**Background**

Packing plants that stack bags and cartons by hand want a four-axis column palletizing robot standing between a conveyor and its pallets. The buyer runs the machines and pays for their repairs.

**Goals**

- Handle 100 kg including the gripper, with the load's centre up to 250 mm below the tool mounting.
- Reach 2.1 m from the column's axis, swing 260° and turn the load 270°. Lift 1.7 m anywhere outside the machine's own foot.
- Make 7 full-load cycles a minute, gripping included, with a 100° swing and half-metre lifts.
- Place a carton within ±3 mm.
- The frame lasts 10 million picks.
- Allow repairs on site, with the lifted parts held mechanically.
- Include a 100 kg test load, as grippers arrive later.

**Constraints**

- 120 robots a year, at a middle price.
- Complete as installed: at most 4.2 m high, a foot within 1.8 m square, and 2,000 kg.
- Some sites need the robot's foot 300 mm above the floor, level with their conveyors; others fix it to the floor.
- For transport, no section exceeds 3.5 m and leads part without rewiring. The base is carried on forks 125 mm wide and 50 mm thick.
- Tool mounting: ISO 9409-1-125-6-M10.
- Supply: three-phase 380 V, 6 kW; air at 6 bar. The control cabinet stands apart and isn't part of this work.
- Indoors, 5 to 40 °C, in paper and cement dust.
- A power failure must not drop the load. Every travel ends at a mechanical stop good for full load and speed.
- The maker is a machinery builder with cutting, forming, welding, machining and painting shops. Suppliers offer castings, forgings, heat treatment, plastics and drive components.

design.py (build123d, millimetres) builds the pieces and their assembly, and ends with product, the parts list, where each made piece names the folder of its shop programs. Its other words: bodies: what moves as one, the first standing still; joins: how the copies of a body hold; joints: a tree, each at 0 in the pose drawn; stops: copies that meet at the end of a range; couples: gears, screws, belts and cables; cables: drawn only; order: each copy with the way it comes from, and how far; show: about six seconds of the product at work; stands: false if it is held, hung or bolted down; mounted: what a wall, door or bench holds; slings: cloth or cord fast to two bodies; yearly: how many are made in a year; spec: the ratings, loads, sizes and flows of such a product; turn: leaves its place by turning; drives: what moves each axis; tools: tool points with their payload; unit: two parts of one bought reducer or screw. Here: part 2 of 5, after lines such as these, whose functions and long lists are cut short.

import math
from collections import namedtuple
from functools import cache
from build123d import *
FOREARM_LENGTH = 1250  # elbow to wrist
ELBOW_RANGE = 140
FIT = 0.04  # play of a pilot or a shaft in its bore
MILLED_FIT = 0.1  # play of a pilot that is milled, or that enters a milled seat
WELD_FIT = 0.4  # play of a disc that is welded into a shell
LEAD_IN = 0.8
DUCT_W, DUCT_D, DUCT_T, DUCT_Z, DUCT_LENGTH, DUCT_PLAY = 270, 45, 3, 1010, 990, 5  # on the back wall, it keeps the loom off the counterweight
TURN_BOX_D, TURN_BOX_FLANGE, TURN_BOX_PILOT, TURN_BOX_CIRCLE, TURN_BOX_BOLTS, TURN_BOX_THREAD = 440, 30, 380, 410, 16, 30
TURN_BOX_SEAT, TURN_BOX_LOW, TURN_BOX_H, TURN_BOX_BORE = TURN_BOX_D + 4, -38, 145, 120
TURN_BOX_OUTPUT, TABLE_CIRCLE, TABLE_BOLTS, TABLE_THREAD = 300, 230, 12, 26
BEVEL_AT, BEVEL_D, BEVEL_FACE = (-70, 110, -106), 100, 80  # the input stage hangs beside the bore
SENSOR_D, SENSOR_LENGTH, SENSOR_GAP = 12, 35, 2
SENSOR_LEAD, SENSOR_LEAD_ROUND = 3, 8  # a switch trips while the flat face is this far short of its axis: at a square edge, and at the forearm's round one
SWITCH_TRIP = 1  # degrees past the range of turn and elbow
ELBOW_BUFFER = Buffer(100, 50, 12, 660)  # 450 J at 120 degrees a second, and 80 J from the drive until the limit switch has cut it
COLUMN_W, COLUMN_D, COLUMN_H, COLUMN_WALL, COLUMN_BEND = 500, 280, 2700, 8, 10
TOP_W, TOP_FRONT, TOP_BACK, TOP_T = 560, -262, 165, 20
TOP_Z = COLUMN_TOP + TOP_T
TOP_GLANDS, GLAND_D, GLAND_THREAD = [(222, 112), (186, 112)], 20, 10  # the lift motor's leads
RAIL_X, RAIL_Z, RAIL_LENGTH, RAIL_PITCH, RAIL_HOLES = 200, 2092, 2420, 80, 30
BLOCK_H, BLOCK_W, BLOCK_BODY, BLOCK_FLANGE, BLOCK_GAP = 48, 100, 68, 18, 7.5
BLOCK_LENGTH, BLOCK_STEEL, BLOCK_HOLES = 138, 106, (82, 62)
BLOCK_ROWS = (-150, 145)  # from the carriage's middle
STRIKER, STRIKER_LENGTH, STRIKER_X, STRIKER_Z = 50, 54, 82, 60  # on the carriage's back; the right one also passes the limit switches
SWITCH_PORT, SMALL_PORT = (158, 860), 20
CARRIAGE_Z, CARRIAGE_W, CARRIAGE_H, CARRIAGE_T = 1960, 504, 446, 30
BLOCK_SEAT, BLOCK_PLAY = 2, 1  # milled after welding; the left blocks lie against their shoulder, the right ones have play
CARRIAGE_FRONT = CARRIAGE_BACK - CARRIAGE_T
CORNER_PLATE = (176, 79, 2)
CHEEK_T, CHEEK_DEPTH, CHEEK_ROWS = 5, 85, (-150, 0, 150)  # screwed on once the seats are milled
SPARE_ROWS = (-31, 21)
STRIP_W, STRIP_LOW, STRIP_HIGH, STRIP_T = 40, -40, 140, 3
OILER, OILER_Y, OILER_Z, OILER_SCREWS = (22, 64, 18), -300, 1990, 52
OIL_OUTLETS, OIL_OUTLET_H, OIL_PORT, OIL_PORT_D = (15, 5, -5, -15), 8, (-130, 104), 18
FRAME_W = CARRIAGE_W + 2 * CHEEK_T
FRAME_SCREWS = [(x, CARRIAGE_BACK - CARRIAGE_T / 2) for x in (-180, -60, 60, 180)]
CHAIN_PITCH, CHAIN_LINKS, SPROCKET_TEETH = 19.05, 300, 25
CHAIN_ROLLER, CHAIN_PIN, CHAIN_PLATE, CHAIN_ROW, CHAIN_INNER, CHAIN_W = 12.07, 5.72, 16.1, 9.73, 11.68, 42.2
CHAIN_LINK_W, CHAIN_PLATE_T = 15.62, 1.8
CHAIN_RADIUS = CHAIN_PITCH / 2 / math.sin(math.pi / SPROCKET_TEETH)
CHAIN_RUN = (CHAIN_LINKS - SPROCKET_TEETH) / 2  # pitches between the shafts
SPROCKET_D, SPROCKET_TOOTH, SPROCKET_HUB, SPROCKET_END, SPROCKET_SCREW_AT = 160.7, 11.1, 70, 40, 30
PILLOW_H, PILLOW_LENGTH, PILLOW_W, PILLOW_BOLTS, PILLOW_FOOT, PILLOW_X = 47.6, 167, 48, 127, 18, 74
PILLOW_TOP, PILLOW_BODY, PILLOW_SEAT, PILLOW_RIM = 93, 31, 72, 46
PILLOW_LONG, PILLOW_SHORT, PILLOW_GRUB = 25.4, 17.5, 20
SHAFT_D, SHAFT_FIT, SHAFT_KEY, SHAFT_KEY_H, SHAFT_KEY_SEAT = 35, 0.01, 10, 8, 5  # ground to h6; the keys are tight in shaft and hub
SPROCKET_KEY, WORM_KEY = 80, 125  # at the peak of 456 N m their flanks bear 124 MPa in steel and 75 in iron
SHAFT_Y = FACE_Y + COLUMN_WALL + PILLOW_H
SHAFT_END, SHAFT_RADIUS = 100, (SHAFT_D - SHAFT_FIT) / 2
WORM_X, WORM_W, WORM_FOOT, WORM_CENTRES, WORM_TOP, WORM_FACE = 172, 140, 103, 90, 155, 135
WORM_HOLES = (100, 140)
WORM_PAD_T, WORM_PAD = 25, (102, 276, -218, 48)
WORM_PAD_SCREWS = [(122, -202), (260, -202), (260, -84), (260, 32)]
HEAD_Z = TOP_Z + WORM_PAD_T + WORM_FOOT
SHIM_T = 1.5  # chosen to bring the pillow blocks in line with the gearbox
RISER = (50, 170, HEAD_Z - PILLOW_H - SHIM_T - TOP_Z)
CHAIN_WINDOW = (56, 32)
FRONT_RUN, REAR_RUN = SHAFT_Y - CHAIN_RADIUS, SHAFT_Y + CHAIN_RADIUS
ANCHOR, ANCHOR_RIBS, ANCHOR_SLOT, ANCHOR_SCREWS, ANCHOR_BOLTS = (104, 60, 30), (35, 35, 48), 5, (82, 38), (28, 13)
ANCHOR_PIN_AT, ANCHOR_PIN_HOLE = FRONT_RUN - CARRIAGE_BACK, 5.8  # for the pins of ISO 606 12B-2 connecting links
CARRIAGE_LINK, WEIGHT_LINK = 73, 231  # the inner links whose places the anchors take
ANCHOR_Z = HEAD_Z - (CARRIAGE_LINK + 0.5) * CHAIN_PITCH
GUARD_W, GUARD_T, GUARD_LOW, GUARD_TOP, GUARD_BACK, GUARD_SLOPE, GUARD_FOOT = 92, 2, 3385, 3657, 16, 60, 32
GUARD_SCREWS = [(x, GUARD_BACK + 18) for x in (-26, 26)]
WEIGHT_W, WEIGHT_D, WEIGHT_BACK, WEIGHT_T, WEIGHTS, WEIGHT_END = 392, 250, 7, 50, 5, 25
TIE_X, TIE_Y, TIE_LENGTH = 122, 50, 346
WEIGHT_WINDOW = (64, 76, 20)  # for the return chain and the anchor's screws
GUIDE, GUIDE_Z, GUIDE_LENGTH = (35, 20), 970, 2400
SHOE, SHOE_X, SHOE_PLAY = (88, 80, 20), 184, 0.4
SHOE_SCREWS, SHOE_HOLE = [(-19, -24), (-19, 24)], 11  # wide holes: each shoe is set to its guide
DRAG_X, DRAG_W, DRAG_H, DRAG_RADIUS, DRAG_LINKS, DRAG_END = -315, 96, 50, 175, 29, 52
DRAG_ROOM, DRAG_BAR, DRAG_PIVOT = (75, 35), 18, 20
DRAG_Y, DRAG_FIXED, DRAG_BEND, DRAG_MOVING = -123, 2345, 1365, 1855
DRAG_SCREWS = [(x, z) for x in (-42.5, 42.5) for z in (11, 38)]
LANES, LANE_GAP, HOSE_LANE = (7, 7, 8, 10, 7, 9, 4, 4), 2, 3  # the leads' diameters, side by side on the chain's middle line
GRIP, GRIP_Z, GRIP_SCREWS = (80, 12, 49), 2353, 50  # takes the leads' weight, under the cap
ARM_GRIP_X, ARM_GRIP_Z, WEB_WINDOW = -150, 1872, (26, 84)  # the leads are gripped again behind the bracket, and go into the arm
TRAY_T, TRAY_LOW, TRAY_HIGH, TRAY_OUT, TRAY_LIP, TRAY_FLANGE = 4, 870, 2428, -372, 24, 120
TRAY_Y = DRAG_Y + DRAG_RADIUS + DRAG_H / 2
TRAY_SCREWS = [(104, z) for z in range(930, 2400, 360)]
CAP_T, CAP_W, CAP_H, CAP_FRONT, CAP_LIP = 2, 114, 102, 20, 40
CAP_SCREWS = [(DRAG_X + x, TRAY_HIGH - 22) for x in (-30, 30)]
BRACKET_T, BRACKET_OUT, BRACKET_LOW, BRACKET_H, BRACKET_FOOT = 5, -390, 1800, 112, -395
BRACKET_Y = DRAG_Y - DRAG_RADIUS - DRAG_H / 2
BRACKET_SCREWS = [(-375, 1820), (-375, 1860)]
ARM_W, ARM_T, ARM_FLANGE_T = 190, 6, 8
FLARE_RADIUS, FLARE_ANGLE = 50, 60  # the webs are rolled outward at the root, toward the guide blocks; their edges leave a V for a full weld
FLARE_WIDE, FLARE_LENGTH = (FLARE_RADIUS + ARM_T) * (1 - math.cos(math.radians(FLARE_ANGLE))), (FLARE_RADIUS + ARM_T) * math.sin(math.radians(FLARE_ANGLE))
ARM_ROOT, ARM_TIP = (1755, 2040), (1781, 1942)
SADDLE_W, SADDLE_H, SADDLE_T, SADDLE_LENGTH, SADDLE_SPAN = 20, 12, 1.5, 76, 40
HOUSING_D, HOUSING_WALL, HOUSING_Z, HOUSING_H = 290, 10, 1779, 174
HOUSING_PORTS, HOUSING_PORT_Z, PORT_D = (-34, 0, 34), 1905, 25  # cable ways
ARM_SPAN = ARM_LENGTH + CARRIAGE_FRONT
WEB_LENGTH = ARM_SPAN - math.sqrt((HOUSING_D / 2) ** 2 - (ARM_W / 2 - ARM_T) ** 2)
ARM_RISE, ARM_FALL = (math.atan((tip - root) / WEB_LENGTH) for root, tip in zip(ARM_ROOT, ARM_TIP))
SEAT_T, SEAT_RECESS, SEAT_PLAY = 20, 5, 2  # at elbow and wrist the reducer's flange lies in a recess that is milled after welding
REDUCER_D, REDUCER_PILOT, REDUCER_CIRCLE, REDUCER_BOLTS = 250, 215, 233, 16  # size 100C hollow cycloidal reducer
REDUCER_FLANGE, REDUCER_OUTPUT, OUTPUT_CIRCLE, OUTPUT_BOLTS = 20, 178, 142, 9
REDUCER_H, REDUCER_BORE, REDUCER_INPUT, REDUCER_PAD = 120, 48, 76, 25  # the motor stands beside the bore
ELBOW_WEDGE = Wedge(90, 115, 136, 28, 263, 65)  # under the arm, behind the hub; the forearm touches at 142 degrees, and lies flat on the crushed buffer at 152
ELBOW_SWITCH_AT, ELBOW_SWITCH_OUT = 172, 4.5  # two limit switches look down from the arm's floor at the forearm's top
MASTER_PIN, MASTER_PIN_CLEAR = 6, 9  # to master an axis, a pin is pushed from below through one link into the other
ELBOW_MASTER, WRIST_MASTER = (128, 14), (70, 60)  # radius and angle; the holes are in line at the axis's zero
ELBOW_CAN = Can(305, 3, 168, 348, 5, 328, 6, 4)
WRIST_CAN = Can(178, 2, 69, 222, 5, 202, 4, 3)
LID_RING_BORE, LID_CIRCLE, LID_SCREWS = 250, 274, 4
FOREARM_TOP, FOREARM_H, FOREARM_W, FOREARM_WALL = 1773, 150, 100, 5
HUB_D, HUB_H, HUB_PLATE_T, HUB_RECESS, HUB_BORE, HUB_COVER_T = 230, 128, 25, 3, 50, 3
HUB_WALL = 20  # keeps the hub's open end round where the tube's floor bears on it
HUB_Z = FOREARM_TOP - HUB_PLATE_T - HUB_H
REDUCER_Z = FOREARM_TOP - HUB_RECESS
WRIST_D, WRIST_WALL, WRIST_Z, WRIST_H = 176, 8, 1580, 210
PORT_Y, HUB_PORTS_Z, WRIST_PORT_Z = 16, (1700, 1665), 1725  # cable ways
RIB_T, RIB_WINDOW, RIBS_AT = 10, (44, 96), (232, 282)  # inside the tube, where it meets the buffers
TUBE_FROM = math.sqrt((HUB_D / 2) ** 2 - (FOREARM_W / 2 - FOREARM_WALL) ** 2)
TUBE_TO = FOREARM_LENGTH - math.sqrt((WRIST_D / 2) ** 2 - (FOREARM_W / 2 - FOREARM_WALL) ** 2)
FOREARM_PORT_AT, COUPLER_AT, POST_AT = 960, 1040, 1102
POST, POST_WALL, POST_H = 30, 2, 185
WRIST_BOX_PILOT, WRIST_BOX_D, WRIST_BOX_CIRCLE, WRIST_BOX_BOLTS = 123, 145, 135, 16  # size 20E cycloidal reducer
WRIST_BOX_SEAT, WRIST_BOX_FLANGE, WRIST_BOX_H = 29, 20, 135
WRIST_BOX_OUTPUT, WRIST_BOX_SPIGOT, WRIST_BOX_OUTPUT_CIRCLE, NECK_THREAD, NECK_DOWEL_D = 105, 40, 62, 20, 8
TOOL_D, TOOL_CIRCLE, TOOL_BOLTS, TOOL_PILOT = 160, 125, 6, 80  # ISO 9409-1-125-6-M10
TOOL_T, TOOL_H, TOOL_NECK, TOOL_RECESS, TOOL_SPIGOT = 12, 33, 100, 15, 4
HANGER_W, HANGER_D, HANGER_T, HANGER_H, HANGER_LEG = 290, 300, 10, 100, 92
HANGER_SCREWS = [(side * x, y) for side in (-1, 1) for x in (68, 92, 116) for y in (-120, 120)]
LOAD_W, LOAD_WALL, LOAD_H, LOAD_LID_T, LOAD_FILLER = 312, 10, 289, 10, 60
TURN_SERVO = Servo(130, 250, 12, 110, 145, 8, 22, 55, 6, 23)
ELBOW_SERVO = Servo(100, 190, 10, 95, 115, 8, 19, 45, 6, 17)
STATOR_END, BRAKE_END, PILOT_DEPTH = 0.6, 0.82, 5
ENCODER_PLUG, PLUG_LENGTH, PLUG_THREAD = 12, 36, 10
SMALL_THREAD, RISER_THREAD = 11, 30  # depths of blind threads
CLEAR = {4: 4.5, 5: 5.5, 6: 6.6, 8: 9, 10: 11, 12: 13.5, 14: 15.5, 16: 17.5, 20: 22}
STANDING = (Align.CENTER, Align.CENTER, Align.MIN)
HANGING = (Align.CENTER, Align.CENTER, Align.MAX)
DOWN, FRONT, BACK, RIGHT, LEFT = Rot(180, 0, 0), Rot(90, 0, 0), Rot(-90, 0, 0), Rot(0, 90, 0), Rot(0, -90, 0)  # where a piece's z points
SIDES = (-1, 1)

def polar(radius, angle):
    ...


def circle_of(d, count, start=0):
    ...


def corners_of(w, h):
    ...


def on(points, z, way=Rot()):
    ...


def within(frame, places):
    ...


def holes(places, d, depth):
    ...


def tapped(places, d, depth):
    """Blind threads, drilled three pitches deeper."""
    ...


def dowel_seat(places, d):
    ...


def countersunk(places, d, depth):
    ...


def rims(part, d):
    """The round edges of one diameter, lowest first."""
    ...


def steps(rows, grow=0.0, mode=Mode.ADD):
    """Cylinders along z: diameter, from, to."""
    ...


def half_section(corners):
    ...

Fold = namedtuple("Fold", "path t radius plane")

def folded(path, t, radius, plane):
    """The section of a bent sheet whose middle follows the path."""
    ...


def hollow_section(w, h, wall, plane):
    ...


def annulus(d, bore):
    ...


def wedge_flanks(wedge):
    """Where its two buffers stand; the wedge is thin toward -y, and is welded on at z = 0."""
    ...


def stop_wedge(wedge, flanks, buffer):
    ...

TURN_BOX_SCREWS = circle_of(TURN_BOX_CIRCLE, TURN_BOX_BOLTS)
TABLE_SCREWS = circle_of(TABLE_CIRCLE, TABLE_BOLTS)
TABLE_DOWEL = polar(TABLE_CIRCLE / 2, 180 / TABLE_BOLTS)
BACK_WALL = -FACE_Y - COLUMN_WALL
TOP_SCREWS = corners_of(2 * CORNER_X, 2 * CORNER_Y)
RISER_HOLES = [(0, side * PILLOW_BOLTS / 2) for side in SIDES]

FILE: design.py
def make_top_plate():
    with BuildPart() as plate:
        with BuildSketch():
            with Locations((0, (TOP_FRONT + TOP_BACK) / 2)):
                RectangleRounded(TOP_W, TOP_BACK - TOP_FRONT, 5)
            with Locations((0, FRONT_RUN), (0, REAR_RUN)):
                RectangleRounded(*CHAIN_WINDOW, 10, mode=Mode.SUBTRACT)
        extrude(amount=TOP_T)
        countersunk(on(TOP_SCREWS, TOP_T), 10, TOP_T)
        holes(on(WORM_PAD_SCREWS, TOP_T), 12, TOP_T)
        holes(on(GUARD_SCREWS, TOP_T), 6, TOP_T)
        holes(on(TOP_GLANDS, TOP_T), GLAND_D, TOP_T)
        tapped(on(FRAME_SCREWS, 0, DOWN), 4, SMALL_THREAD)
    return plate.part


def make_bearing_riser():
    with BuildPart() as riser:
        Box(*RISER, align=STANDING)
        tapped(on(RISER_HOLES, RISER[2]), 14, RISER_THREAD)
    return riser.part


def make_pillow_shim():
    with BuildPart() as shim:
        Box(*RISER[:2], SHIM_T, align=STANDING)
        holes(on(RISER_HOLES, SHIM_T), CLEAR[14], SHIM_T)
    return shim.part


WORM_FEET = [(WORM_X + x, SHAFT_Y + y) for x, y in corners_of(*WORM_HOLES)]


def make_gearbox_pad():
    x0, x1, y0, y1 = WORM_PAD
    with BuildPart() as pad:
        with BuildSketch():
            with Locations(((x0 + x1) / 2, (y0 + y1) / 2)):
                RectangleRounded(x1 - x0, y1 - y0, 8)
        extrude(amount=WORM_PAD_T)
        countersunk(on(WORM_PAD_SCREWS, WORM_PAD_T), 12, WORM_PAD_T)
        countersunk(on(WORM_FEET, 0, DOWN), 12, WORM_PAD_T)
    return pad.part


def shaft_section(end):
    return [(0, -SHAFT_END), (SHAFT_RADIUS, -SHAFT_END, 1), (SHAFT_RADIUS, end, 1), (0, end)]


HEAD_SECTION, IDLER_SECTION = shaft_section(WORM_X + WORM_W / 2), shaft_section(SHAFT_END)
HEAD_KEYS, IDLER_KEYS = [(0, SPROCKET_KEY), (WORM_X, WORM_KEY)], [(0, SPROCKET_KEY)]  # place and length
KEY_FLOOR = SHAFT_D / 2 - SHAFT_KEY_SEAT
HUB_KEYWAY = KEY_FLOOR + SHAFT_KEY_H + 0.3


def keyed_shaft(section, keys):
    with BuildPart() as shaft:
        revolve(half_section(section), Axis.Z)
        with BuildSketch(Plane.YZ.offset(KEY_FLOOR)):  # DIN 6885 seats for 10 x 8 keys
            for z, length in keys:
                with Locations((0, z)):
                    SlotOverall(length, SHAFT_KEY, rotation=90)
        extrude(amount=SHAFT_KEY, mode=Mode.SUBTRACT)
    return shaft.part


def make_head_shaft():
    return keyed_shaft(HEAD_SECTION, HEAD_KEYS)


def make_idler_shaft():
    return keyed_shaft(IDLER_SECTION, IDLER_KEYS)


def parallel_key(length):
    with BuildPart() as key:
        with BuildSketch(Plane.YZ):
            SlotOverall(length, SHAFT_KEY, rotation=90)
        extrude(amount=SHAFT_KEY_H)
    return key.part


def make_shaft_key():
    return parallel_key(SPROCKET_KEY)


def make_worm_key():
    return parallel_key(WORM_KEY)


def make_sprocket():
    seat, reach = 0.505 * CHAIN_ROLLER, 10
    with BuildSketch() as gap:
        with Locations((CHAIN_RADIUS, 0)):
            Circle(seat)
        x, y = polar(seat, 115)
        dx, dy = polar(reach, 25)
        Polygon((CHAIN_RADIUS + x, -y), (CHAIN_RADIUS + x + dx, -y - dy), (CHAIN_RADIUS + x + dx, y + dy), (CHAIN_RADIUS + x, y), align=None)
    with BuildPart() as sprocket:
        with BuildSketch(*[Plane.XY.offset(side * CHAIN_ROW - SPROCKET_TOOTH / 2) for side in SIDES]):
            Circle(SPROCKET_D / 2)
            with PolarLocations(0, SPROCKET_TEETH):
                add(gap.sketch, mode=Mode.SUBTRACT)
        extrude(amount=SPROCKET_TOOTH)
        steps([(2 * CHAIN_RADIUS - 24, -CHAIN_ROW, CHAIN_ROW), (SPROCKET_HUB, -SPROCKET_END, SPROCKET_END)])
        Cylinder(SHAFT_D / 2, 3 * SPROCKET_END, mode=Mode.SUBTRACT)
        Box(HUB_KEYWAY, SHAFT_KEY, 3 * SPROCKET_END, align=(Align.MIN, Align.CENTER, Align.CENTER), mode=Mode.SUBTRACT)
        holes([Pos(0, -SPROCKET_HUB / 2, SPROCKET_SCREW_AT) * FRONT], 8, SPROCKET_HUB / 2)
    return sprocket.part


def chain_links():
    """Each link's place: down the front run, round the return wheel and up inside the column."""
    wrap, run, pins = SPROCKET_TEETH / 2, CHAIN_RUN * CHAIN_PITCH, []
    for s in range(CHAIN_LINKS):
        side, along = (1, s) if s < CHAIN_RUN + wrap else (-1, s - CHAIN_RUN - wrap)
        x, y = polar(CHAIN_RADIUS, max(along - CHAIN_RUN, 0) * 360 / SPROCKET_TEETH)
        y += min(along, CHAIN_RUN) * CHAIN_PITCH
        pins.append(Vector(x, y) if side > 0 else Vector(-x, run - y))
    return [Pos((p + q) / 2) * Rot(0, 0, math.degrees(math.atan2(q.Y - p.Y, q.X - p.X))) for p, q in zip(pins, pins[1:] + pins[:1])]


def make_lift_chain():
    """Two lengths, each of which ends in two of the chain maker's connecting links."""
    pins, row, wide = [(side * CHAIN_PITCH / 2, 0) for side in SIDES], CHAIN_ROW - CHAIN_LINK_W / 2 - 0.1, CHAIN_ROW + CHAIN_LINK_W / 2 + 0.1
    with BuildSketch() as plate:
        SlotCenterToCenter(CHAIN_PITCH, CHAIN_PLATE)
    with BuildPart() as inner:
        extrude(plate.sketch, CHAIN_LINK_W / 2, both=True)
        Box(3 * CHAIN_PITCH, CHAIN_PITCH, CHAIN_INNER, mode=Mode.SUBTRACT)
        with Locations(*pins):
            Cylinder(CHAIN_ROLLER / 2, CHAIN_LINK_W)
            Cylinder(CHAIN_PIN / 2 + 0.05, CHAIN_W, mode=Mode.SUBTRACT)
    with BuildPart() as outer:
        for z, t in ((-wide - CHAIN_PLATE_T, CHAIN_PLATE_T), (-row, 2 * row), (wide, CHAIN_PLATE_T)):
            extrude(plate.sketch.moved(Pos(0, 0, z)), t)
        with Locations(*pins):
            Cylinder(CHAIN_PIN / 2, CHAIN_W)
    kinds = [outer.part.solid()], [inner.part.solid().moved(Pos(0, 0, side * CHAIN_ROW)) for side in SIDES]
    links = [solid.moved(place) for k, place in enumerate(chain_links()) if k not in (CARRIAGE_LINK, WEIGHT_LINK) for solid in kinds[k % 2]]
    return Part(Compound(links).wrapped)


ANCHOR_PINS = [Pos(ANCHOR_RIBS[0] / 2, side * CHAIN_PITCH / 2, ANCHOR_PIN_AT) * RIGHT for side in SIDES]
ANCHOR_FEET = [Pos(side * ANCHOR_BOLTS[0] / 2, ANCHOR[1] / 2, ANCHOR_BOLTS[1]) * BACK for side in SIDES]


def make_chain_anchor():
    """Its two ribs stand for one inner link, so each hardened pin keeps its four shear planes.
    One block serves the carriage, screwed by its base, and the counterweight, screwed by its end."""
    with BuildPart() as anchor:
        Box(*ANCHOR, align=STANDING)
        Box(*ANCHOR_RIBS, align=STANDING)
        with Locations((0, 0, ANCHOR[2])):  # for the connecting links' middle plates
            Box(ANCHOR_SLOT, ANCHOR[1], ANCHOR_RIBS[2], align=STANDING, mode=Mode.SUBTRACT)
        holes(on(corners_of(*ANCHOR_SCREWS), ANCHOR[2]), 10, ANCHOR[2])
        holes(ANCHOR_PINS, ANCHOR_PIN_HOLE, ANCHOR_RIBS[0])
        holes(ANCHOR_FEET, CLEAR[10], ANCHOR[1])
    return anchor.part


def make_pillow_housing():
    hub = PILLOW_TOP - PILLOW_H
    with BuildPart() as housing:
        with BuildSketch():
            RectangleRounded(PILLOW_LENGTH, PILLOW_W, 14)
            with Locations(*[(side * PILLOW_BOLTS / 2, 0) for side in SIDES]):
                SlotOverall(21, 17, mode=Mode.SUBTRACT)
        extrude(amount=PILLOW_FOOT)
        with BuildSketch(Plane.XZ):
            with Locations((0, PILLOW_H)):
                Circle(hub)
            Polygon((-hub - 2, PILLOW_FOOT / 2), (hub + 2, PILLOW_FOOT / 2), (hub - 1, PILLOW_H), (1 - hub, PILLOW_H), align=None)
        extrude(amount=PILLOW_BODY / 2, both=True)
        with Locations(Pos(0, 0, PILLOW_H) * Rot(0, 40, 0)):  # grease nipple
            steps([(7, 0, hub + 3), (4.4, 0, hub + 7)])
        with Locations(Pos(0, 0, PILLOW_H) * FRONT):
            steps([(PILLOW_SEAT, -10, 10), (PILLOW_SEAT - 8, -PILLOW_BODY, PILLOW_BODY)], mode=Mode.SUBTRACT)
    return housing.part


def make_pillow_outer_ring():
    with BuildPart() as ring:
        with Locations(Pos(0, 0, PILLOW_H) * FRONT):
            steps([(PILLOW_SEAT, -10, 10)])
            steps([(PILLOW_RIM, -10, 10), (PILLOW_RIM + 12, -5, 5)], 0.05, Mode.SUBTRACT)
    return ring.part


def make_pillow_inner_ring():
    with BuildPart() as ring:
        with Locations(Pos(0, 0, PILLOW_H) * FRONT):
            steps([(PILLOW_RIM, -PILLOW_SHORT, PILLOW_LONG), (PILLOW_RIM + 12, -5, 5)])  # with its row of balls
            steps([(SHAFT_D, -PILLOW_SHORT, PILLOW_LONG)], mode=Mode.SUBTRACT)
        holes(on([(0, -PILLOW_GRUB)], PILLOW_H + PILLOW_RIM / 2), 8, PILLOW_RIM / 2)
    return ring.part


GUARD_PATH = [(TOP_FRONT - GUARD_T, GUARD_LOW), (TOP_FRONT - GUARD_T, GUARD_TOP - GUARD_T / 2), (GUARD_BACK - GUARD_SLOPE, GUARD_TOP - GUARD_T / 2),
              (GUARD_BACK, GUARD_TOP - GUARD_T / 2 - GUARD_SLOPE), (GUARD_BACK, TOP_Z + GUARD_T / 2), (GUARD_BACK + GUARD_FOOT, TOP_Z + GUARD_T / 2)]
GUARD_FOLD = Fold([(y, z - TOP_Z) for y, z in GUARD_PATH], GUARD_T, GUARD_T, Plane.YZ)


def make_guard_band():
    with BuildPart() as band:
        extrude(folded(*GUARD_FOLD), GUARD_W / 2 - GUARD_T, both=True)
        holes(on(GUARD_SCREWS, GUARD_T), CLEAR[6], GUARD_T)
        holes(on([(0, SHAFT_Y)], GUARD_TOP - TOP_Z), CLEAR[12], GUARD_T)
    return band.part


def make_guard_side():
    with BuildPart() as side:
        with BuildSketch() as outline:
            Polygon((GUARD_PATH[0][0], 0), *[(y, z - TOP_Z) for y, z in GUARD_PATH[1:4]], (GUARD_BACK, 0), align=None)
            fillet(outline.vertices().filter_by(lambda v: v.Y > 0), 1.5 * GUARD_T)
            with Locations((SHAFT_Y, 0)):  # drops over the shaft
                SlotCenterToCenter(2 * (HEAD_Z - TOP_Z), SHAFT_D + 7, rotation=90, mode=Mode.SUBTRACT)
        extrude(amount=GUARD_T, dir=(0, 0, 1))
    return side.part


# ==== Counterweight

TIES = [(side * TIE_X, side * TIE_Y) for side in SIDES]
SHOE_BOLTS = [(side * (SHOE_X + x), y) for side in SIDES for x, y in SHOE_SCREWS]
WEIGHT_ANCHOR_BOLTS = [(side * ANCHOR_BOLTS[0] / 2, ANCHOR_PIN_AT - ANCHOR_BOLTS[1]) for side in SIDES]


def weight_outline(*window):
    """Notched for the loom's duct; the return chain hangs through the window."""
    with BuildSketch() as outline:
        with Locations((0, WEIGHT_BACK)):
            RectangleRounded(WEIGHT_W, WEIGHT_D, 12)
        with Locations((0, BACK_WALL - REAR_RUN)):
            RectangleRounded(DUCT_W + 2 * DUCT_PLAY, 2 * (DUCT_D + DUCT_PLAY), 10, mode=Mode.SUBTRACT)
        RectangleRounded(*window, mode=Mode.SUBTRACT)
    return outline.sketch


def make_weight():
    with BuildPart() as weight:
        extrude(weight_outline(*WEIGHT_WINDOW), WEIGHT_T)
        holes(on(TIES, WEIGHT_T), CLEAR[16], WEIGHT_T)
    return weight.part


def make_weight_end():
    with BuildPart() as end:
        extrude(weight_outline(*CHAIN_WINDOW, 10), WEIGHT_END)
        holes(on(TIES, WEIGHT_END), CLEAR[16], WEIGHT_END)
        holes(on(SHOE_BOLTS, WEIGHT_END), 8, WEIGHT_END)
        holes(on(WEIGHT_ANCHOR_BOLTS, WEIGHT_END), 10, WEIGHT_END)
    return end.part


def make_weight_guide():
    with BuildPart() as guide:
        Box(*GUIDE, GUIDE_LENGTH, align=STANDING)
    return guide.part


GUIDE_X = COLUMN_W / 2 - COLUMN_WALL - GUIDE[0] / 2
SHOE_SLOT = GUIDE_X - GUIDE[0] / 2 - SHOE_X - SHOE_PLAY


def make_weight_shoe():
    with BuildPart() as shoe:
        with BuildSketch():
            Rectangle(*SHOE[:2])
            with Locations((SHOE_SLOT, 0)):
                Rectangle(SHOE[0], GUIDE[1] + 2 * SHOE_PLAY, align=(Align.MIN, Align.CENTER), mode=Mode.SUBTRACT)
        extrude(amount=SHOE[2])
        holes(on(SHOE_SCREWS, SHOE[2]), SHOE_HOLE, SHOE[2])
    return shoe.part


# ==== Cable chain

def drag_screws(top):
    return [(DRAG_X + x, top - z) for x, z in DRAG_SCREWS]


def lane_x(lane):
    return DRAG_X + (sum(d + LANE_GAP for d in LANES[:lane]) - sum(d + LANE_GAP for d in LANES[lane + 1:])) / 2


def tray_fold():
    out, wall, y = TRAY_OUT + TRAY_T / 2, -(COLUMN_W + TRAY_T) / 2, TRAY_Y + TRAY_T / 2
    return Fold([(out, TRAY_LIP), (out, y), (wall, y), (wall, TRAY_FLANGE)], TRAY_T, TRAY_T, Plane.XY)


def cap_fold():
    front, back, top = CAP_FRONT + CAP_T / 2, TRAY_Y + TRAY_T + CAP_T / 2, CAP_T * 1.5
    return Fold([(front, top - CAP_H), (front, top), (back, top), (back, top - CAP_LIP)], CAP_T, CAP_T, Plane.YZ)


def bracket_fold():
    x, y = -(ARM_W + BRACKET_T) / 2, BRACKET_Y - BRACKET_T / 2
    return Fold([(BRACKET_OUT, y), (x, y), (x, BRACKET_FOOT)], BRACKET_T, BRACKET_T, Plane.XY)


GRIP_HOLES = [(DRAG_X + side * GRIP_SCREWS / 2, GRIP_Z) for side in SIDES]
ARM_GRIP_HOLES = [(ARM_GRIP_X, ARM_GRIP_Z + side * GRIP_SCREWS / 2) for side in SIDES]
TRAY_CHAIN_HOLES = [Pos(x, TRAY_Y, z - TRAY_LOW) * FRONT for x, z in drag_screws(DRAG_FIXED) + GRIP_HOLES]
TRAY_CAP_HOLES = [Pos(x, TRAY_Y, z - TRAY_LOW) * FRONT for x, z in CAP_SCREWS]


def make_cable_tray():
    with BuildPart() as tray:
        extrude(folded(*tray_fold()), TRAY_HIGH - TRAY_LOW, dir=(0, 0, 1))
        holes([Pos(-COLUMN_W / 2, y, z - TRAY_LOW) * RIGHT for y, z in TRAY_SCREWS], CLEAR[6], TRAY_T)
        holes(TRAY_CHAIN_HOLES, CLEAR[5], TRAY_T)
        holes(TRAY_CAP_HOLES, 4, TRAY_T)
    return tray.part


def make_tray_cap():
    with BuildPart() as cap:
        extrude(folded(*cap_fold()), CAP_W, dir=(1, 0, 0))
        holes([Pos(x - TRAY_OUT, TRAY_Y + TRAY_T, z - TRAY_HIGH) * FRONT for x, z in CAP_SCREWS], CLEAR[4], CAP_T)
    return cap.part


def make_chain_bracket():
    with BuildPart() as bracket:
        extrude(folded(*bracket_fold()), BRACKET_H, dir=(0, 0, 1))
        holes([Pos(x, BRACKET_Y, z - BRACKET_LOW) * BACK for x, z in drag_screws(DRAG_MOVING) + ARM_GRIP_HOLES], CLEAR[5], BRACKET_T)
        holes([Pos(-ARM_W / 2, y, z - BRACKET_LOW) * RIGHT for y, z in BRACKET_SCREWS], CLEAR[6], BRACKET_T)
    return bracket.part


def make_cable_chain():
    """Built about the middle of its bend, x along the fixed run, z across."""
    fixed, moving, bend = DRAG_FIXED - DRAG_END - DRAG_BEND, DRAG_MOVING - DRAG_END - DRAG_BEND, math.pi * DRAG_RADIUS
    pitch, side_t, bar_t = (fixed + bend + moving) / DRAG_LINKS, (DRAG_W - DRAG_ROOM[0]) / 2 - 1, (DRAG_H - DRAG_ROOM[1]) / 2 - 1

    def place(s):
        turn = math.degrees(min(max(s - fixed, 0), bend) / DRAG_RADIUS)
        return Rot(0, 0, turn) * Pos(max(fixed - s, 0) - max(s - fixed - bend, 0), DRAG_RADIUS)

    with BuildPart() as chain:
        with BuildSketch(Plane.XY.offset(-DRAG_ROOM[0] / 2 - side_t), Plane.XY.offset(DRAG_ROOM[0] / 2)):  # side plates
            Circle(DRAG_RADIUS + DRAG_H / 2)
            Circle(DRAG_RADIUS - DRAG_H / 2, mode=Mode.SUBTRACT)
            Rectangle(fixed, fixed, align=(Align.MIN, Align.CENTER), mode=Mode.SUBTRACT)
            for run, y in ((fixed, DRAG_RADIUS), (moving, -DRAG_RADIUS)):
                with Locations((run / 2, y)):
                    Rectangle(run, DRAG_H)
            with Locations(*[place(k * pitch) * Pos(0, y * DRAG_H / 2) for k in range(1, DRAG_LINKS) for y in SIDES]):
                RegularPolygon(7, 4, mode=Mode.SUBTRACT)  # joints between the links
        extrude(amount=side_t)
        with Locations(*[place(k * pitch) * Pos(0, 0, side * (DRAG_W - 1) / 2) for k in range(1, DRAG_LINKS) for side in SIDES]):
            Cylinder(DRAG_PIVOT / 2, 1)
        bars = [(k, y) for k in range(DRAG_LINKS) for y in SIDES if (k, y) != (DRAG_LINKS - 1, 1)]  # one bar is left out for the air hose
        with Locations(*[place((k + 0.5) * pitch) * Pos(0, y * (DRAG_ROOM[1] + bar_t) / 2) for k, y in bars]):
            Box(DRAG_BAR, bar_t, DRAG_ROOM[0] + side_t)
    return chain.part


DRAG_INSERTS = on([(x, -z) for x, z in DRAG_SCREWS], 0, DOWN)


def make_cable_chain_end():
    """A U on the end link's pivots, with four threaded inserts."""
    with BuildPart() as end:
        Box(DRAG_W, DRAG_END, DRAG_H, align=(Align.CENTER, Align.MAX, Align.MIN))
        with Locations((0, 0, (DRAG_H - DRAG_ROOM[1]) / 2)):
            Box(DRAG_ROOM[0], DRAG_END, DRAG_H, align=(Align.CENTER, Align.MAX, Align.MIN), mode=Mode.SUBTRACT)
        holes(DRAG_INSERTS, 5, 10)
    return end.part


GRIP_INSERTS = on([(x - DRAG_X, 0) for x, _ in GRIP_HOLES], 0, DOWN)


def make_cord_grip():
    with BuildPart() as grip:
        Box(*GRIP, align=STANDING)
        for lane, d in enumerate(LANES):
            holes([Pos(lane_x(lane) - DRAG_X, GRIP[1] / 2, DRAG_H / 2) * BACK], d, GRIP[1])
        holes(GRIP_INSERTS, 5, 8)
    return grip.part


# ==== Carriage and arm

BLOCKS = [(side * RAIL_X, z) for side in SIDES for z in BLOCK_ROWS]
BLOCK_SCREWS = [(x + dx, z + dz) for x, z in BLOCKS for dx, dz in corners_of(*BLOCK_HOLES)]
SPARE_HOLES = [(side * RAIL_X + dx * BLOCK_HOLES[0] / 2, z) for side in SIDES for dx in SIDES for z in SPARE_ROWS]

ANCHOR_HOLES = [(x, ANCHOR_Z - CARRIAGE_Z + z) for x, z in corners_of(*ANCHOR_SCREWS)]
CHEEK_HOLES = [Pos(side * CARRIAGE_W / 2, z, CARRIAGE_T / 2) * way for side, way in ((-1, LEFT), (1, RIGHT)) for z in CHEEK_ROWS]
CARRIAGE_EDGE_HOLES = [Pos(x, side * CARRIAGE_H / 2, CARRIAGE_T / 2) * way for side, way in ((-1, FRONT), (1, BACK)) for x, _ in FRAME_SCREWS]
STRIP_X, STRIP_HOLE_X = (STRIP_W - FRAME_W) / 2, -RAIL_X - BLOCK_HOLES[0] / 2
SHOULDERS = (BLOCK_W / 2 - RAIL_X, RAIL_X - BLOCK_W / 2 - BLOCK_PLAY)
CORNER_PLATE_AT = ((CARRIAGE_W - CORNER_PLATE[0]) / 2, (CARRIAGE_H - CORNER_PLATE[1]) / 2)
CORNER_SCREWS = [(x, z) for x, z in BLOCK_SCREWS if z > CARRIAGE_H / 2 - CORNER_PLATE[1]]


def make_carriage():
    with BuildPart() as plate:
        Box(CARRIAGE_W, CARRIAGE_H, CARRIAGE_T, align=STANDING)
        for x, way in zip(SHOULDERS, (Align.MAX, Align.MIN)):  # the blocks' seats
            with Locations((x, 0)):
                Box(2 * BLOCK_W, CARRIAGE_H, BLOCK_SEAT, align=(way, Align.CENTER, Align.MIN), mode=Mode.SUBTRACT)
        holes(on([OIL_PORT], CARRIAGE_T), OIL_PORT_D, CARRIAGE_T)
        holes(on(BLOCK_SCREWS + ANCHOR_HOLES, CARRIAGE_T), CLEAR[10], CARRIAGE_T)
        holes(on(SPARE_HOLES, CARRIAGE_T), 10, CARRIAGE_T)
        tapped(CARRIAGE_EDGE_HOLES, 4, SMALL_THREAD)
        tapped(CHEEK_HOLES, 6, SMALL_THREAD)
    return plate.part


def make_corner_plate():
    """Under the top row of block screws; the left one is turned over."""
    with BuildPart() as plate:
        Box(*CORNER_PLATE, align=STANDING)
        holes(on([(x - CORNER_PLATE_AT[0], z - CORNER_PLATE_AT[1]) for x, z in CORNER_SCREWS if x > 0], CORNER_PLATE[2]), CLEAR[10], CORNER_PLATE[2])
    return plate.part


def make_striker():
    with BuildPart() as striker:
        Box(STRIKER, STRIKER, STRIKER_LENGTH, align=STANDING)
    return striker.part


CHEEK_SCREWS = on([(CARRIAGE_T / 2, z) for z in CHEEK_ROWS], CHEEK_T)


def make_cheek():
    with BuildPart() as cheek:
        Box(CHEEK_DEPTH, CARRIAGE_H, CHEEK_T, align=(Align.MIN, Align.CENTER, Align.MIN))
        countersunk(CHEEK_SCREWS, 6, CHEEK_T)
    return cheek.part


def make_marker_strip():
    x = STRIP_HOLE_X - STRIP_X
    with BuildPart() as strip:
        with Locations((0, (STRIP_LOW + STRIP_HIGH) / 2)):
            Box(STRIP_W, STRIP_HIGH - STRIP_LOW, STRIP_T, align=STANDING)
        holes(on([(x, SPARE_ROWS[1])], STRIP_T), CLEAR[10], STRIP_T)
        with BuildSketch():
            with Locations((x, STRIP_LOW)):
                SlotCenterToCenter(2 * (SPARE_ROWS[0] - STRIP_LOW), CLEAR[10], rotation=90)
        extrude(amount=STRIP_T, mode=Mode.SUBTRACT)
        holes(on([(x, BLOCK_ROWS[1] - BLOCK_HOLES[1] / 2)], STRIP_T), 18, STRIP_T)  # clears a block screw
    return strip.part


def flared_web(side):
    """It lies on z = 0, and its root is rolled down or up."""
    height = ARM_ROOT[1] - ARM_ROOT[0]
    with BuildSketch(Plane.YZ.offset(FLARE_LENGTH)) as section:
        Rectangle(height, ARM_T, align=(Align.MIN, Align.MIN))
    with BuildSketch() as taper:
        Polygon((0, 0), *[(WEB_LENGTH, z - ARM_ROOT[0]) for z in ARM_TIP], (0, height), align=None)
    with BuildPart() as web:
        extrude(section.sketch, WEB_LENGTH - FLARE_LENGTH)
        revolve(section.sketch, Axis((FLARE_LENGTH, 0, ARM_T / 2 + side * (FLARE_RADIUS + ARM_T / 2)), (0, side, 0)), FLARE_ANGLE)
        extrude(taper.sketch, FLARE_RADIUS, both=True, mode=Mode.INTERSECT)
    return web.part


def make_arm_web():
    return flared_web(-1)


WEB_HOLES = on([(CARRIAGE_FRONT - y, z - ARM_ROOT[0]) for y, z in BRACKET_SCREWS], ARM_T)
OILER_FEET = [(0, side * OILER_SCREWS / 2) for side in SIDES]
OILER_ON_WEB = Pos(CARRIAGE_FRONT - OILER_Y, OILER_Z - ARM_ROOT[0], ARM_T)
OILER_HOLES = within(OILER_ON_WEB, on(OILER_FEET, 0))


def make_bracket_web():
    with BuildPart() as web:
        add(flared_web(1))
        with BuildSketch():
            with Locations((CARRIAGE_FRONT - DRAG_Y + DRAG_RADIUS, ARM_GRIP_Z - ARM_ROOT[0])):
                RectangleRounded(*WEB_WINDOW, 8)
        extrude(amount=ARM_T, mode=Mode.SUBTRACT)
        holes(WEB_HOLES, 6, ARM_T)
        holes(OILER_HOLES, 4, ARM_T)
    return web.part


def arm_flange(slope):
    """It lies between the webs, follows their flare, and is coped to the elbow housing."""
    lean, wide = ARM_FLANGE_T * abs(math.sin(slope)), ARM_W - 2 * ARM_T
    length = (ARM_SPAN - lean - HOUSING_D / 2 * (1 - math.cos(slope))) / math.cos(slope)
    with BuildPart() as flange:
        with BuildSketch():
            Rectangle(FLARE_LENGTH - lean, wide + 2 * FLARE_WIDE, align=(Align.MIN, Align.CENTER))
            with Locations(*[(FLARE_LENGTH - lean, side * (ARM_W / 2 + FLARE_RADIUS)) for side in SIDES]):
                Circle(FLARE_RADIUS + ARM_T, mode=Mode.SUBTRACT)
            Rectangle(length - HOUSING_D / 4, wide, align=(Align.MIN, Align.CENTER))
            with Locations((length, 0)):
                Circle(HOUSING_D / 2, mode=Mode.SUBTRACT)
        extrude(amount=ARM_FLANGE_T)
    return flange.part


def make_arm_roof():
    return arm_flange(ARM_FALL)


LIMIT_ELBOW = 180 - ELBOW_RANGE - SWITCH_TRIP - math.degrees(math.asin((FOREARM_W / 2 - 2 * FOREARM_WALL + SENSOR_LEAD_ROUND) / ELBOW_SWITCH_AT))  # over the forearm's round edge
ELBOW_SWITCHES = [Pos(ARM_SPAN, 0) * Pos(*polar(ELBOW_SWITCH_AT, 180 + side * LIMIT_ELBOW)) * DOWN for side in SIDES]


def make_arm_floor():
    with BuildPart() as floor:
        add(arm_flange(ARM_RISE))
        holes(ELBOW_SWITCHES, SENSOR_D, ARM_FLANGE_T)
    return floor.part


ELBOW_FLANKS = wedge_flanks(ELBOW_WEDGE)


def make_elbow_stop():
    return stop_wedge(ELBOW_WEDGE, ELBOW_FLANKS, ELBOW_BUFFER)


ELBOW_PORTS = [Pos(x, HOUSING_D / 2, HOUSING_PORT_Z - HOUSING_Z) * BACK for x in HOUSING_PORTS]


def make_elbow_housing():
    with BuildPart() as housing:
        extrude(annulus(HOUSING_D, HOUSING_D - 2 * HOUSING_WALL), HOUSING_H)
        holes(ELBOW_PORTS, PORT_D, 3 * HOUSING_WALL)
    return housing.part


def seat_ring(d, flange, bore):
    with BuildPart() as ring:
        extrude(annulus(d - WELD_FIT, bore), SEAT_T + SEAT_RECESS)
        holes([Pos(0, 0, SEAT_T + SEAT_RECESS)], flange + SEAT_PLAY, SEAT_RECESS)
        chamfer(rims(ring, bore)[-1], LEAD_IN)
    return ring.part


REDUCER_SCREWS = [(x, y) for x, y in circle_of(REDUCER_CIRCLE, REDUCER_BOLTS, 180 / REDUCER_BOLTS) if y > 0 or abs(x) > ELBOW_SERVO.frame / 2]  # none under the motor
ELBOW_SEAT = (HOUSING_D - 2 * HOUSING_WALL, REDUCER_D, REDUCER_PILOT + MILLED_FIT)
ELBOW_DATUM = [Rot(0, 0, -90) * Pos(*polar(*ELBOW_MASTER)) * DOWN]


def make_elbow_seat():
    with BuildPart() as seat:
        add(seat_ring(*ELBOW_SEAT))
        holes(on(REDUCER_SCREWS, SEAT_T), 10, SEAT_T)
        dowel_seat(ELBOW_DATUM, MASTER_PIN)
    return seat.part


def can_screws(can):
    return circle_of(can.circle, can.screws, 15)


def rim(can, bore, hole):
    with BuildPart() as ring:
        extrude(annulus(can.rim, bore), can.rim_t)
        holes(on(can_screws(can), can.rim_t), hole, can.rim_t)
    return ring.part


def can_shell(can):
    with BuildPart() as shell:
        extrude(annulus(can.d, can.d - 2 * can.wall), can.h)
    return shell.part


def make_elbow_rim():
    return rim(ELBOW_CAN, HOUSING_D - 2 * HOUSING_WALL, 5)


def make_elbow_can_rim():
    return rim(ELBOW_CAN, ELBOW_CAN.d - 4 * ELBOW_CAN.wall, CLEAR[5])


def make_elbow_can():
    return can_shell(ELBOW_CAN)


LID_HOLES = circle_of(LID_CIRCLE, LID_SCREWS, 57)


def make_lid_ring():
    with BuildPart() as ring:
        extrude(annulus(ELBOW_CAN.d - 2 * ELBOW_CAN.wall - WELD_FIT, LID_RING_BORE), ARM_T)
        holes(on(LID_HOLES, ARM_T), 8, ARM_T)
    return ring.part


def make_elbow_lid():
    with BuildPart() as lid:
        extrude(annulus(ELBOW_CAN.d, SMALL_PORT), ELBOW_CAN.lid_t)
        holes(on(LID_HOLES, ELBOW_CAN.lid_t), CLEAR[8], ELBOW_CAN.lid_t)
    return lid.part


# ==== Forearm and wrist

HUB_SEAT = REDUCER_OUTPUT + MILLED_FIT
HUB_SCREWS = circle_of(OUTPUT_CIRCLE, OUTPUT_BOLTS)
HUB_DOWEL = polar(OUTPUT_CIRCLE / 2, 180 / OUTPUT_BOLTS)
COVER_SCREWS = circle_of(HUB_D - HUB_WALL - 2, 4, 45)
HUB_PORTS = [Pos(HUB_D / 2, 0, z - HUB_Z) * RIGHT for z in HUB_PORTS_Z]


def make_hub_plate():
    with BuildPart() as plate:
        extrude(annulus(HUB_D, HUB_BORE), HUB_PLATE_T)
        holes([Pos(0, 0, HUB_PLATE_T)], HUB_SEAT, HUB_RECESS)
        chamfer([rims(plate, d)[-1] for d in (HUB_BORE, HUB_SEAT)], LEAD_IN)
        holes(on(HUB_SCREWS, HUB_PLATE_T), CLEAR[12], HUB_PLATE_T)
        dowel_seat(on([HUB_DOWEL], HUB_PLATE_T - HUB_RECESS), 10)
    return plate.part


def make_hub_tube():
    with BuildPart() as tube:
        extrude(annulus(HUB_D, HUB_D - 2 * HUB_WALL), HUB_H)
        holes(HUB_PORTS, PORT_D, 3 * HUB_WALL)
        tapped(on(COVER_SCREWS, 0, DOWN), 4, SMALL_THREAD)
    return tube.part


def make_hub_cover():
    with BuildPart() as cover:
        Cylinder(HUB_D / 2, HUB_COVER_T, align=STANDING)
        countersunk(on(COVER_SCREWS, 0, DOWN), 4, HUB_COVER_T)
    return cover.part


FOREARM_DATUM, FOREARM_PIN_WAY = on([polar(*ELBOW_MASTER)], FOREARM_H / 2), on([polar(*ELBOW_MASTER)], -FOREARM_H / 2, DOWN)


def make_forearm_tube():
    with BuildPart() as tube:
        extrude(hollow_section(FOREARM_W, FOREARM_H, FOREARM_WALL, Plane.YZ.offset(TUBE_FROM)), TUBE_TO - TUBE_FROM)
        Cylinder(HUB_D / 2, FOREARM_H, mode=Mode.SUBTRACT)  # coped to both hubs
        with Locations((FOREARM_LENGTH, 0)):
            Cylinder(WRIST_D / 2, FOREARM_H, mode=Mode.SUBTRACT)
        holes(on([(FOREARM_PORT_AT, 0)], FOREARM_H / 2), PORT_D, FOREARM_WALL)
        holes(FOREARM_DATUM, MASTER_PIN, FOREARM_WALL)
        holes(FOREARM_PIN_WAY, MASTER_PIN_CLEAR, FOREARM_WALL)
    return tube.part


def make_forearm_rib():
    with BuildPart() as rib:
        with BuildSketch():
            RectangleRounded(FOREARM_W - 2 * FOREARM_WALL - WELD_FIT, FOREARM_H - 2 * FOREARM_WALL - WELD_FIT, FOREARM_WALL)
            RectangleRounded(*RIB_WINDOW, 15, mode=Mode.SUBTRACT)  # the leads pass through
        extrude(amount=RIB_T)
    return rib.part


def make_hose_post():
    with BuildPart() as post:
        extrude(hollow_section(POST, POST, POST_WALL, Plane.XY), POST_H)
    return post.part


def saddle_fold():
    foot, top, x = SADDLE_T / 2, SADDLE_H + SADDLE_T / 2, (SADDLE_SPAN + SADDLE_T) / 2
    return Fold([(-SADDLE_LENGTH / 2, foot), (-x, foot), (-x, top), (x, top), (x, foot), (SADDLE_LENGTH / 2, foot)], SADDLE_T, SADDLE_T, Plane.YZ)


def make_cable_saddle():
    with BuildPart() as saddle:
        extrude(folded(*saddle_fold()), SADDLE_W / 2, both=True)
    return saddle.part


WRIST_PORTS = [Pos(-WRIST_D / 2, side * PORT_Y, WRIST_PORT_Z - WRIST_Z) * LEFT for side in SIDES]


def make_wrist_housing():
    with BuildPart() as housing:
        extrude(annulus(WRIST_D, WRIST_D - 2 * WRIST_WALL), WRIST_H)
        holes(WRIST_PORTS, PORT_D, 3 * WRIST_WALL)
    return housing.part


WRIST_BOX_SCREWS = circle_of(WRIST_BOX_CIRCLE, WRIST_BOX_BOLTS, WRIST_MASTER[1] + 180 / WRIST_BOX_BOLTS)
WRIST_DATUM = on([polar(*WRIST_MASTER)], 0, DOWN)
WRIST_SEAT = (WRIST_D - 2 * WRIST_WALL, WRIST_BOX_D, WRIST_BOX_PILOT + MILLED_FIT)


def make_wrist_seat():
    with BuildPart() as seat:
        add(seat_ring(*WRIST_SEAT))
        holes(on(WRIST_BOX_SCREWS, SEAT_T), 6, SEAT_T)
        dowel_seat(WRIST_DATUM, MASTER_PIN)
    return seat.part


def make_wrist_rim():
    return rim(WRIST_CAN, WRIST_D - 2 * WRIST_WALL, 5)


def make_wrist_can_rim():
    return rim(WRIST_CAN, WRIST_CAN.d - 4 * WRIST_CAN.wall, CLEAR[5])


def make_wrist_can():
    return can_shell(WRIST_CAN)


def make_wrist_lid():
    with BuildPart() as lid:
        Cylinder(WRIST_CAN.d / 2, WRIST_CAN.lid_t, align=STANDING)
    return lid.part


NECK_SCREWS = circle_of(WRIST_BOX_OUTPUT_CIRCLE, 6)
NECK_DOWEL = polar(WRIST_BOX_OUTPUT_CIRCLE / 2, 30)
TOOL_SCREWS = circle_of(TOOL_CIRCLE, TOOL_BOLTS, 30)
TOOL_DOWEL = polar(TOOL_CIRCLE / 2, 0)
TOOL_SECTION = [(TOOL_PILOT / 2, 0, LEAD_IN), (TOOL_D / 2, 0, LEAD_IN), (TOOL_D / 2, TOOL_T, LEAD_IN), (TOOL_NECK / 2, TOOL_T), (TOOL_NECK / 2, TOOL_H, LEAD_IN), ((WRIST_BOX_SPIGOT - FIT) / 2, TOOL_H),
                ((WRIST_BOX_SPIGOT - FIT) / 2, TOOL_H + TOOL_SPIGOT, 0.5), (12, TOOL_H + TOOL_SPIGOT), (12, TOOL_RECESS), (TOOL_PILOT / 2, TOOL_RECESS)]


def make_tool_flange():
    with BuildPart() as flange:
        revolve(half_section(TOOL_SECTION), Axis.Z)
        holes(on(NECK_SCREWS, TOOL_H), CLEAR[10], TOOL_H)
        holes(on([NECK_DOWEL], TOOL_H), NECK_DOWEL_D, TOOL_H)
        holes(WRIST_DATUM, MASTER_PIN, TOOL_T)
        holes(on([*TOOL_SCREWS, TOOL_DOWEL], TOOL_T), 10, TOOL_T)
    return flange.part


# ==== Test weight, in the gripper's place

def make_tool_plate():
    with BuildPart() as plate:
        Box(HANGER_W, HANGER_D, HANGER_T, align=STANDING)
        countersunk(on(TOOL_SCREWS, 0, DOWN), 10, HANGER_T)
        holes(on([TOOL_DOWEL], HANGER_T), 10, HANGER_T)
        holes(WRIST_DATUM, MASTER_PIN_CLEAR, HANGER_T)
        holes(on(HANGER_SCREWS, HANGER_T), CLEAR[8], HANGER_T)
    return plate.part


CHANNEL_HOLES = on([(x + HANGER_W / 2, y) for x, y in HANGER_SCREWS if x < 0], HANGER_H / 2)


def make_hanger_channel():
    """Its back lies on x = 0, its legs point to +x."""
    with BuildPart() as channel:
        Box(HANGER_LEG, HANGER_D, HANGER_H, align=(Align.MIN, Align.CENTER, Align.CENTER))
        with Locations((HANGER_T, 0, 0)):
            Box(HANGER_LEG, HANGER_D, HANGER_H - 2 * HANGER_T, align=(Align.MIN, Align.CENTER, Align.CENTER), mode=Mode.SUBTRACT)
        holes(CHANNEL_HOLES, CLEAR[8], HANGER_T)
    return channel.part


def make_hanger_back():
    with BuildPart() as back:
        Box(HANGER_W, HANGER_H, HANGER_T / 2, align=STANDING)
    return back.part


def make_load_side():
    with BuildPart() as side:
        Box(LOAD_W - LOAD_WALL, LOAD_H, LOAD_WALL, align=STANDING)
    return side.part


def make_load_floor():
    with BuildPart() as floor:
        Box(LOAD_W, LOAD_W, LOAD_LID_T, align=STANDING)
    return floor.part


def make_load_lid():
    with BuildPart() as lid:
        add(make_load_floor())
        holes(on([(0, 0)], LOAD_LID_T), LOAD_FILLER, LOAD_LID_T)  # filled with shot to the test load
    return lid.part


# ==== Servo motors: flange on z = 0, shaft down, sockets on +x

def motor_holes(servo):
    return circle_of(servo.circle, 4, 45)


def socket_at(servo, power):
    """Where a socket's face lies; its plug hangs toward the flange."""
    return Vector(servo.frame / 2 + 16, servo.frame / 5 * (-1 if power else 1), servo.length * (0.72 if power else 0.91) - 9)


def rotor_steps(servo):
    frame, length = servo.frame, servo.length
    return [(servo.shaft - FIT, -servo.reach, 0.92 * length), (0.5 * frame, 0.12 * length, 0.52 * length), (0.6 * frame, 0.66 * length, 0.69 * length), (0.4 * frame, 0.88 * length, 0.9 * length)]


def motor_outline(servo, z):
    with BuildSketch(Plane.XY.offset(z)) as outline:
        Rectangle(servo.frame, servo.frame)
        with Locations(*corners_of(servo.frame, servo.frame)):  # the corners are relieved for the screws
            RectangleRounded(0.46 * servo.frame, 0.46 * servo.frame, 0.08 * servo.frame, mode=Mode.SUBTRACT)
    return outline.sketch


def socket(servo, power):
    at, thread = socket_at(servo, power), servo.plug if power else ENCODER_PLUG
    with Locations(at):
        Cylinder(thread / 2 + 2, 18, align=STANDING)
        Box(at.X - 0.3 * servo.frame, thread, 18, align=(Align.MAX, Align.CENTER, Align.MIN))
        Cylinder(thread / 2, PLUG_THREAD, align=HANGING)


def make_servo_stator(servo):
    with BuildPart() as stator:
        with BuildSketch():
            RectangleRounded(servo.frame, servo.frame, servo.frame / 16)
        extrude(amount=servo.flange)
        extrude(motor_outline(servo, 0), STATOR_END * servo.length)
        Cylinder((servo.pilot - FIT) / 2, PILOT_DEPTH, align=HANGING)
        holes(on(motor_holes(servo), servo.flange), CLEAR[servo.screw], servo.flange)
        steps(rotor_steps(servo), 0.1, Mode.SUBTRACT)
    return stator.part


def make_servo_brake(servo):
    with BuildPart() as brake:
        extrude(motor_outline(servo, STATOR_END * servo.length), (BRAKE_END - STATOR_END) * servo.length)
        socket(servo, True)
        steps(rotor_steps(servo), 0.1, Mode.SUBTRACT)
    return brake.part


def make_servo_encoder(servo):
    with BuildPart() as encoder:
        steps([(0.76 * servo.frame, BRAKE_END * servo.length, servo.length)])
        fillet(encoder.edges().sort_by(Axis.Z)[-1], 3)
        socket(servo, False)
        steps(rotor_steps(servo), 0.1, Mode.SUBTRACT)
    return encoder.part


def make_servo_rotor(servo):
    with BuildPart() as rotor:
        steps(rotor_steps(servo))
        chamfer(rotor.edges().sort_by(Axis.Z)[0], LEAD_IN)
        with Locations((0, 0, 3 - servo.reach)):  # its key
            Box(servo.shaft / 2 + 0.4 * servo.key, servo.key - FIT, servo.reach - 11, align=(Align.MIN, Align.CENTER, Align.MIN))
    return rotor.part


def make_plug(thread):
    with BuildPart() as plug:
        steps([(thread + 4, -20, 0), (thread + 1, -PLUG_LENGTH, 0)])
        holes([Pos()], thread, PLUG_THREAD)
    return plug.part


# ==== Gearboxes

TURN_MOTOR_ON_BOX = Pos(BEVEL_AT) * Pos(BEVEL_FACE, 0, 0) * RIGHT * Rot(0, 0, -90)
ELBOW_MOTOR_ON_BOX = Pos(0, -REDUCER_INPUT, REDUCER_H)
LIFT_MOTOR_ON_BOX = Pos(0, WORM_FACE, WORM_CENTRES) * BACK * Rot(0, 0, 180)
WRIST_MOTOR_ON_BOX = Pos(0, 0, WRIST_BOX_H) * Rot(0, 0, 180)
TURN_INPUT = [(40, -62, -7), (50, -40, -30), (20, 11 - BEVEL_FACE, -62)]
LIFT_INPUT = [(40, -62, -7), (44, -WORM_FACE - 40, 40 - WORM_FACE), (30, -WORM_FACE - 80, -62)]
ELBOW_INPUT = [(32, -48, -7), (36, -58, -48)]
WRIST_INPUT = [(28, -36, -7), (36, -28, -20), (14, -85, -36)]
TURN_PINION = [(20, BEVEL_AT[2] - 20, -5), (60, BEVEL_AT[2] + 30, BEVEL_AT[2] + 45), (40, -25, -5)]  # with its bevel wheel
BEVEL_ROOM = (60, BEVEL_AT[2] - 12, BEVEL_AT[2] + 30)
TURN_OUTPUT = [(TURN_BOX_OUTPUT - FIT, 60, TURN_BOX_H), (340, 75, 120), (220, -25, -5), (TURN_BOX_BORE + 12, TURN_BOX_LOW + 1, 60)]  # with main bearings, centre gear and through pipe
WORM_OUTPUT = [(50, -WORM_W / 2, WORM_W / 2), (2 * WORM_CENTRES - 36, -15, 15)]
REDUCER_SEAT = HOUSING_Z + SEAT_T - REDUCER_Z
REDUCER_CARRIER = [(REDUCER_OUTPUT - FIT, 0, 62), (196, 28, 58), (115, 62, 72), (REDUCER_BORE + 6, 72, REDUCER_H - 10)]  # with discs, centre gear and through pipe
WRIST_BOX_CARRIER = [(WRIST_BOX_OUTPUT, 0, 70), (114, 30, 48)]  # with main bearings and discs


def motor_seat(servo, place, sleeve):
    with Locations(place):
        holes([Pos()], servo.pilot, PILOT_DEPTH + 1)
        holes(on(motor_holes(servo), 0), servo.screw, 2.2 * servo.screw)
        steps([(sleeve[0][0], -7, 0), *sleeve], 0.1, Mode.SUBTRACT)


def make_gearbox_input(servo, rows):
    with BuildPart() as sleeve:
        steps(rows)
        holes([Pos()], servo.shaft, servo.reach + 1)
        Box(servo.shaft / 2 + 0.4 * servo.key + 0.2, servo.key, servo.reach, align=(Align.MIN, Align.CENTER, Align.MAX), mode=Mode.SUBTRACT)
    return sleeve.part


def make_elbow_input_gear():
    with BuildPart() as gear:
        add(make_gearbox_input(ELBOW_SERVO, ELBOW_INPUT))
        holes([Pos(0, ELBOW_INPUT[0][0] / 2, -20) * BACK], 6, ELBOW_INPUT[0][0] / 2)
    return gear.part


def make_turn_gearbox():
    """Its flange's underside lies on z = 0, and the motor points to +x."""
    with BuildPart() as case:
        steps([(TURN_BOX_PILOT - FIT, TURN_BOX_LOW, TURN_BOX_H - 10), (TURN_BOX_D, 0, TURN_BOX_FLANGE)])
        chamfer(case.edges().sort_by(Axis.Z)[0], LEAD_IN)
        with Locations(BEVEL_AT[:2]):
            steps([(BEVEL_D, BEVEL_AT[2] - BEVEL_D / 2, TURN_BOX_LOW)])
        with Locations(TURN_MOTOR_ON_BOX):
            Cylinder(BEVEL_D / 2 - 5, BEVEL_FACE, align=HANGING)
            Box(TURN_SERVO.frame, TURN_SERVO.frame, 25, align=HANGING)
        with Locations(Pos(160, -40, TURN_BOX_LOW) * DOWN):  # grease nipple, inside the hatch
            steps([(10, -1, 5), (6.5, 0, 12)])
        with Locations(BEVEL_AT[:2]):
            steps([*TURN_PINION, BEVEL_ROOM], 0.1, Mode.SUBTRACT)
        motor_seat(TURN_SERVO, TURN_MOTOR_ON_BOX, TURN_INPUT)
        holes(on(TURN_BOX_SCREWS, 0, DOWN), 16, TURN_BOX_THREAD)
        steps([*TURN_OUTPUT, (TURN_BOX_BORE, TURN_BOX_LOW, TURN_BOX_H)], 0.1, Mode.SUBTRACT)
    return case.part


def make_turn_gearbox_pinion():
    with BuildPart() as pinion:
        steps(TURN_PINION)
    return pinion.part


def make_turn_gearbox_output():
    with BuildPart() as carrier:
        steps(TURN_OUTPUT)
        chamfer(carrier.edges().sort_by(Axis.Z)[-1], 0.5)
        holes([Pos(0, 0, TURN_BOX_H)], TURN_BOX_BORE, TURN_BOX_H - TURN_BOX_LOW)
        holes(on(TABLE_SCREWS, TURN_BOX_H), 16, TABLE_THREAD)
        holes(on([TABLE_DOWEL], TURN_BOX_H), 10, 12)
    return carrier.part
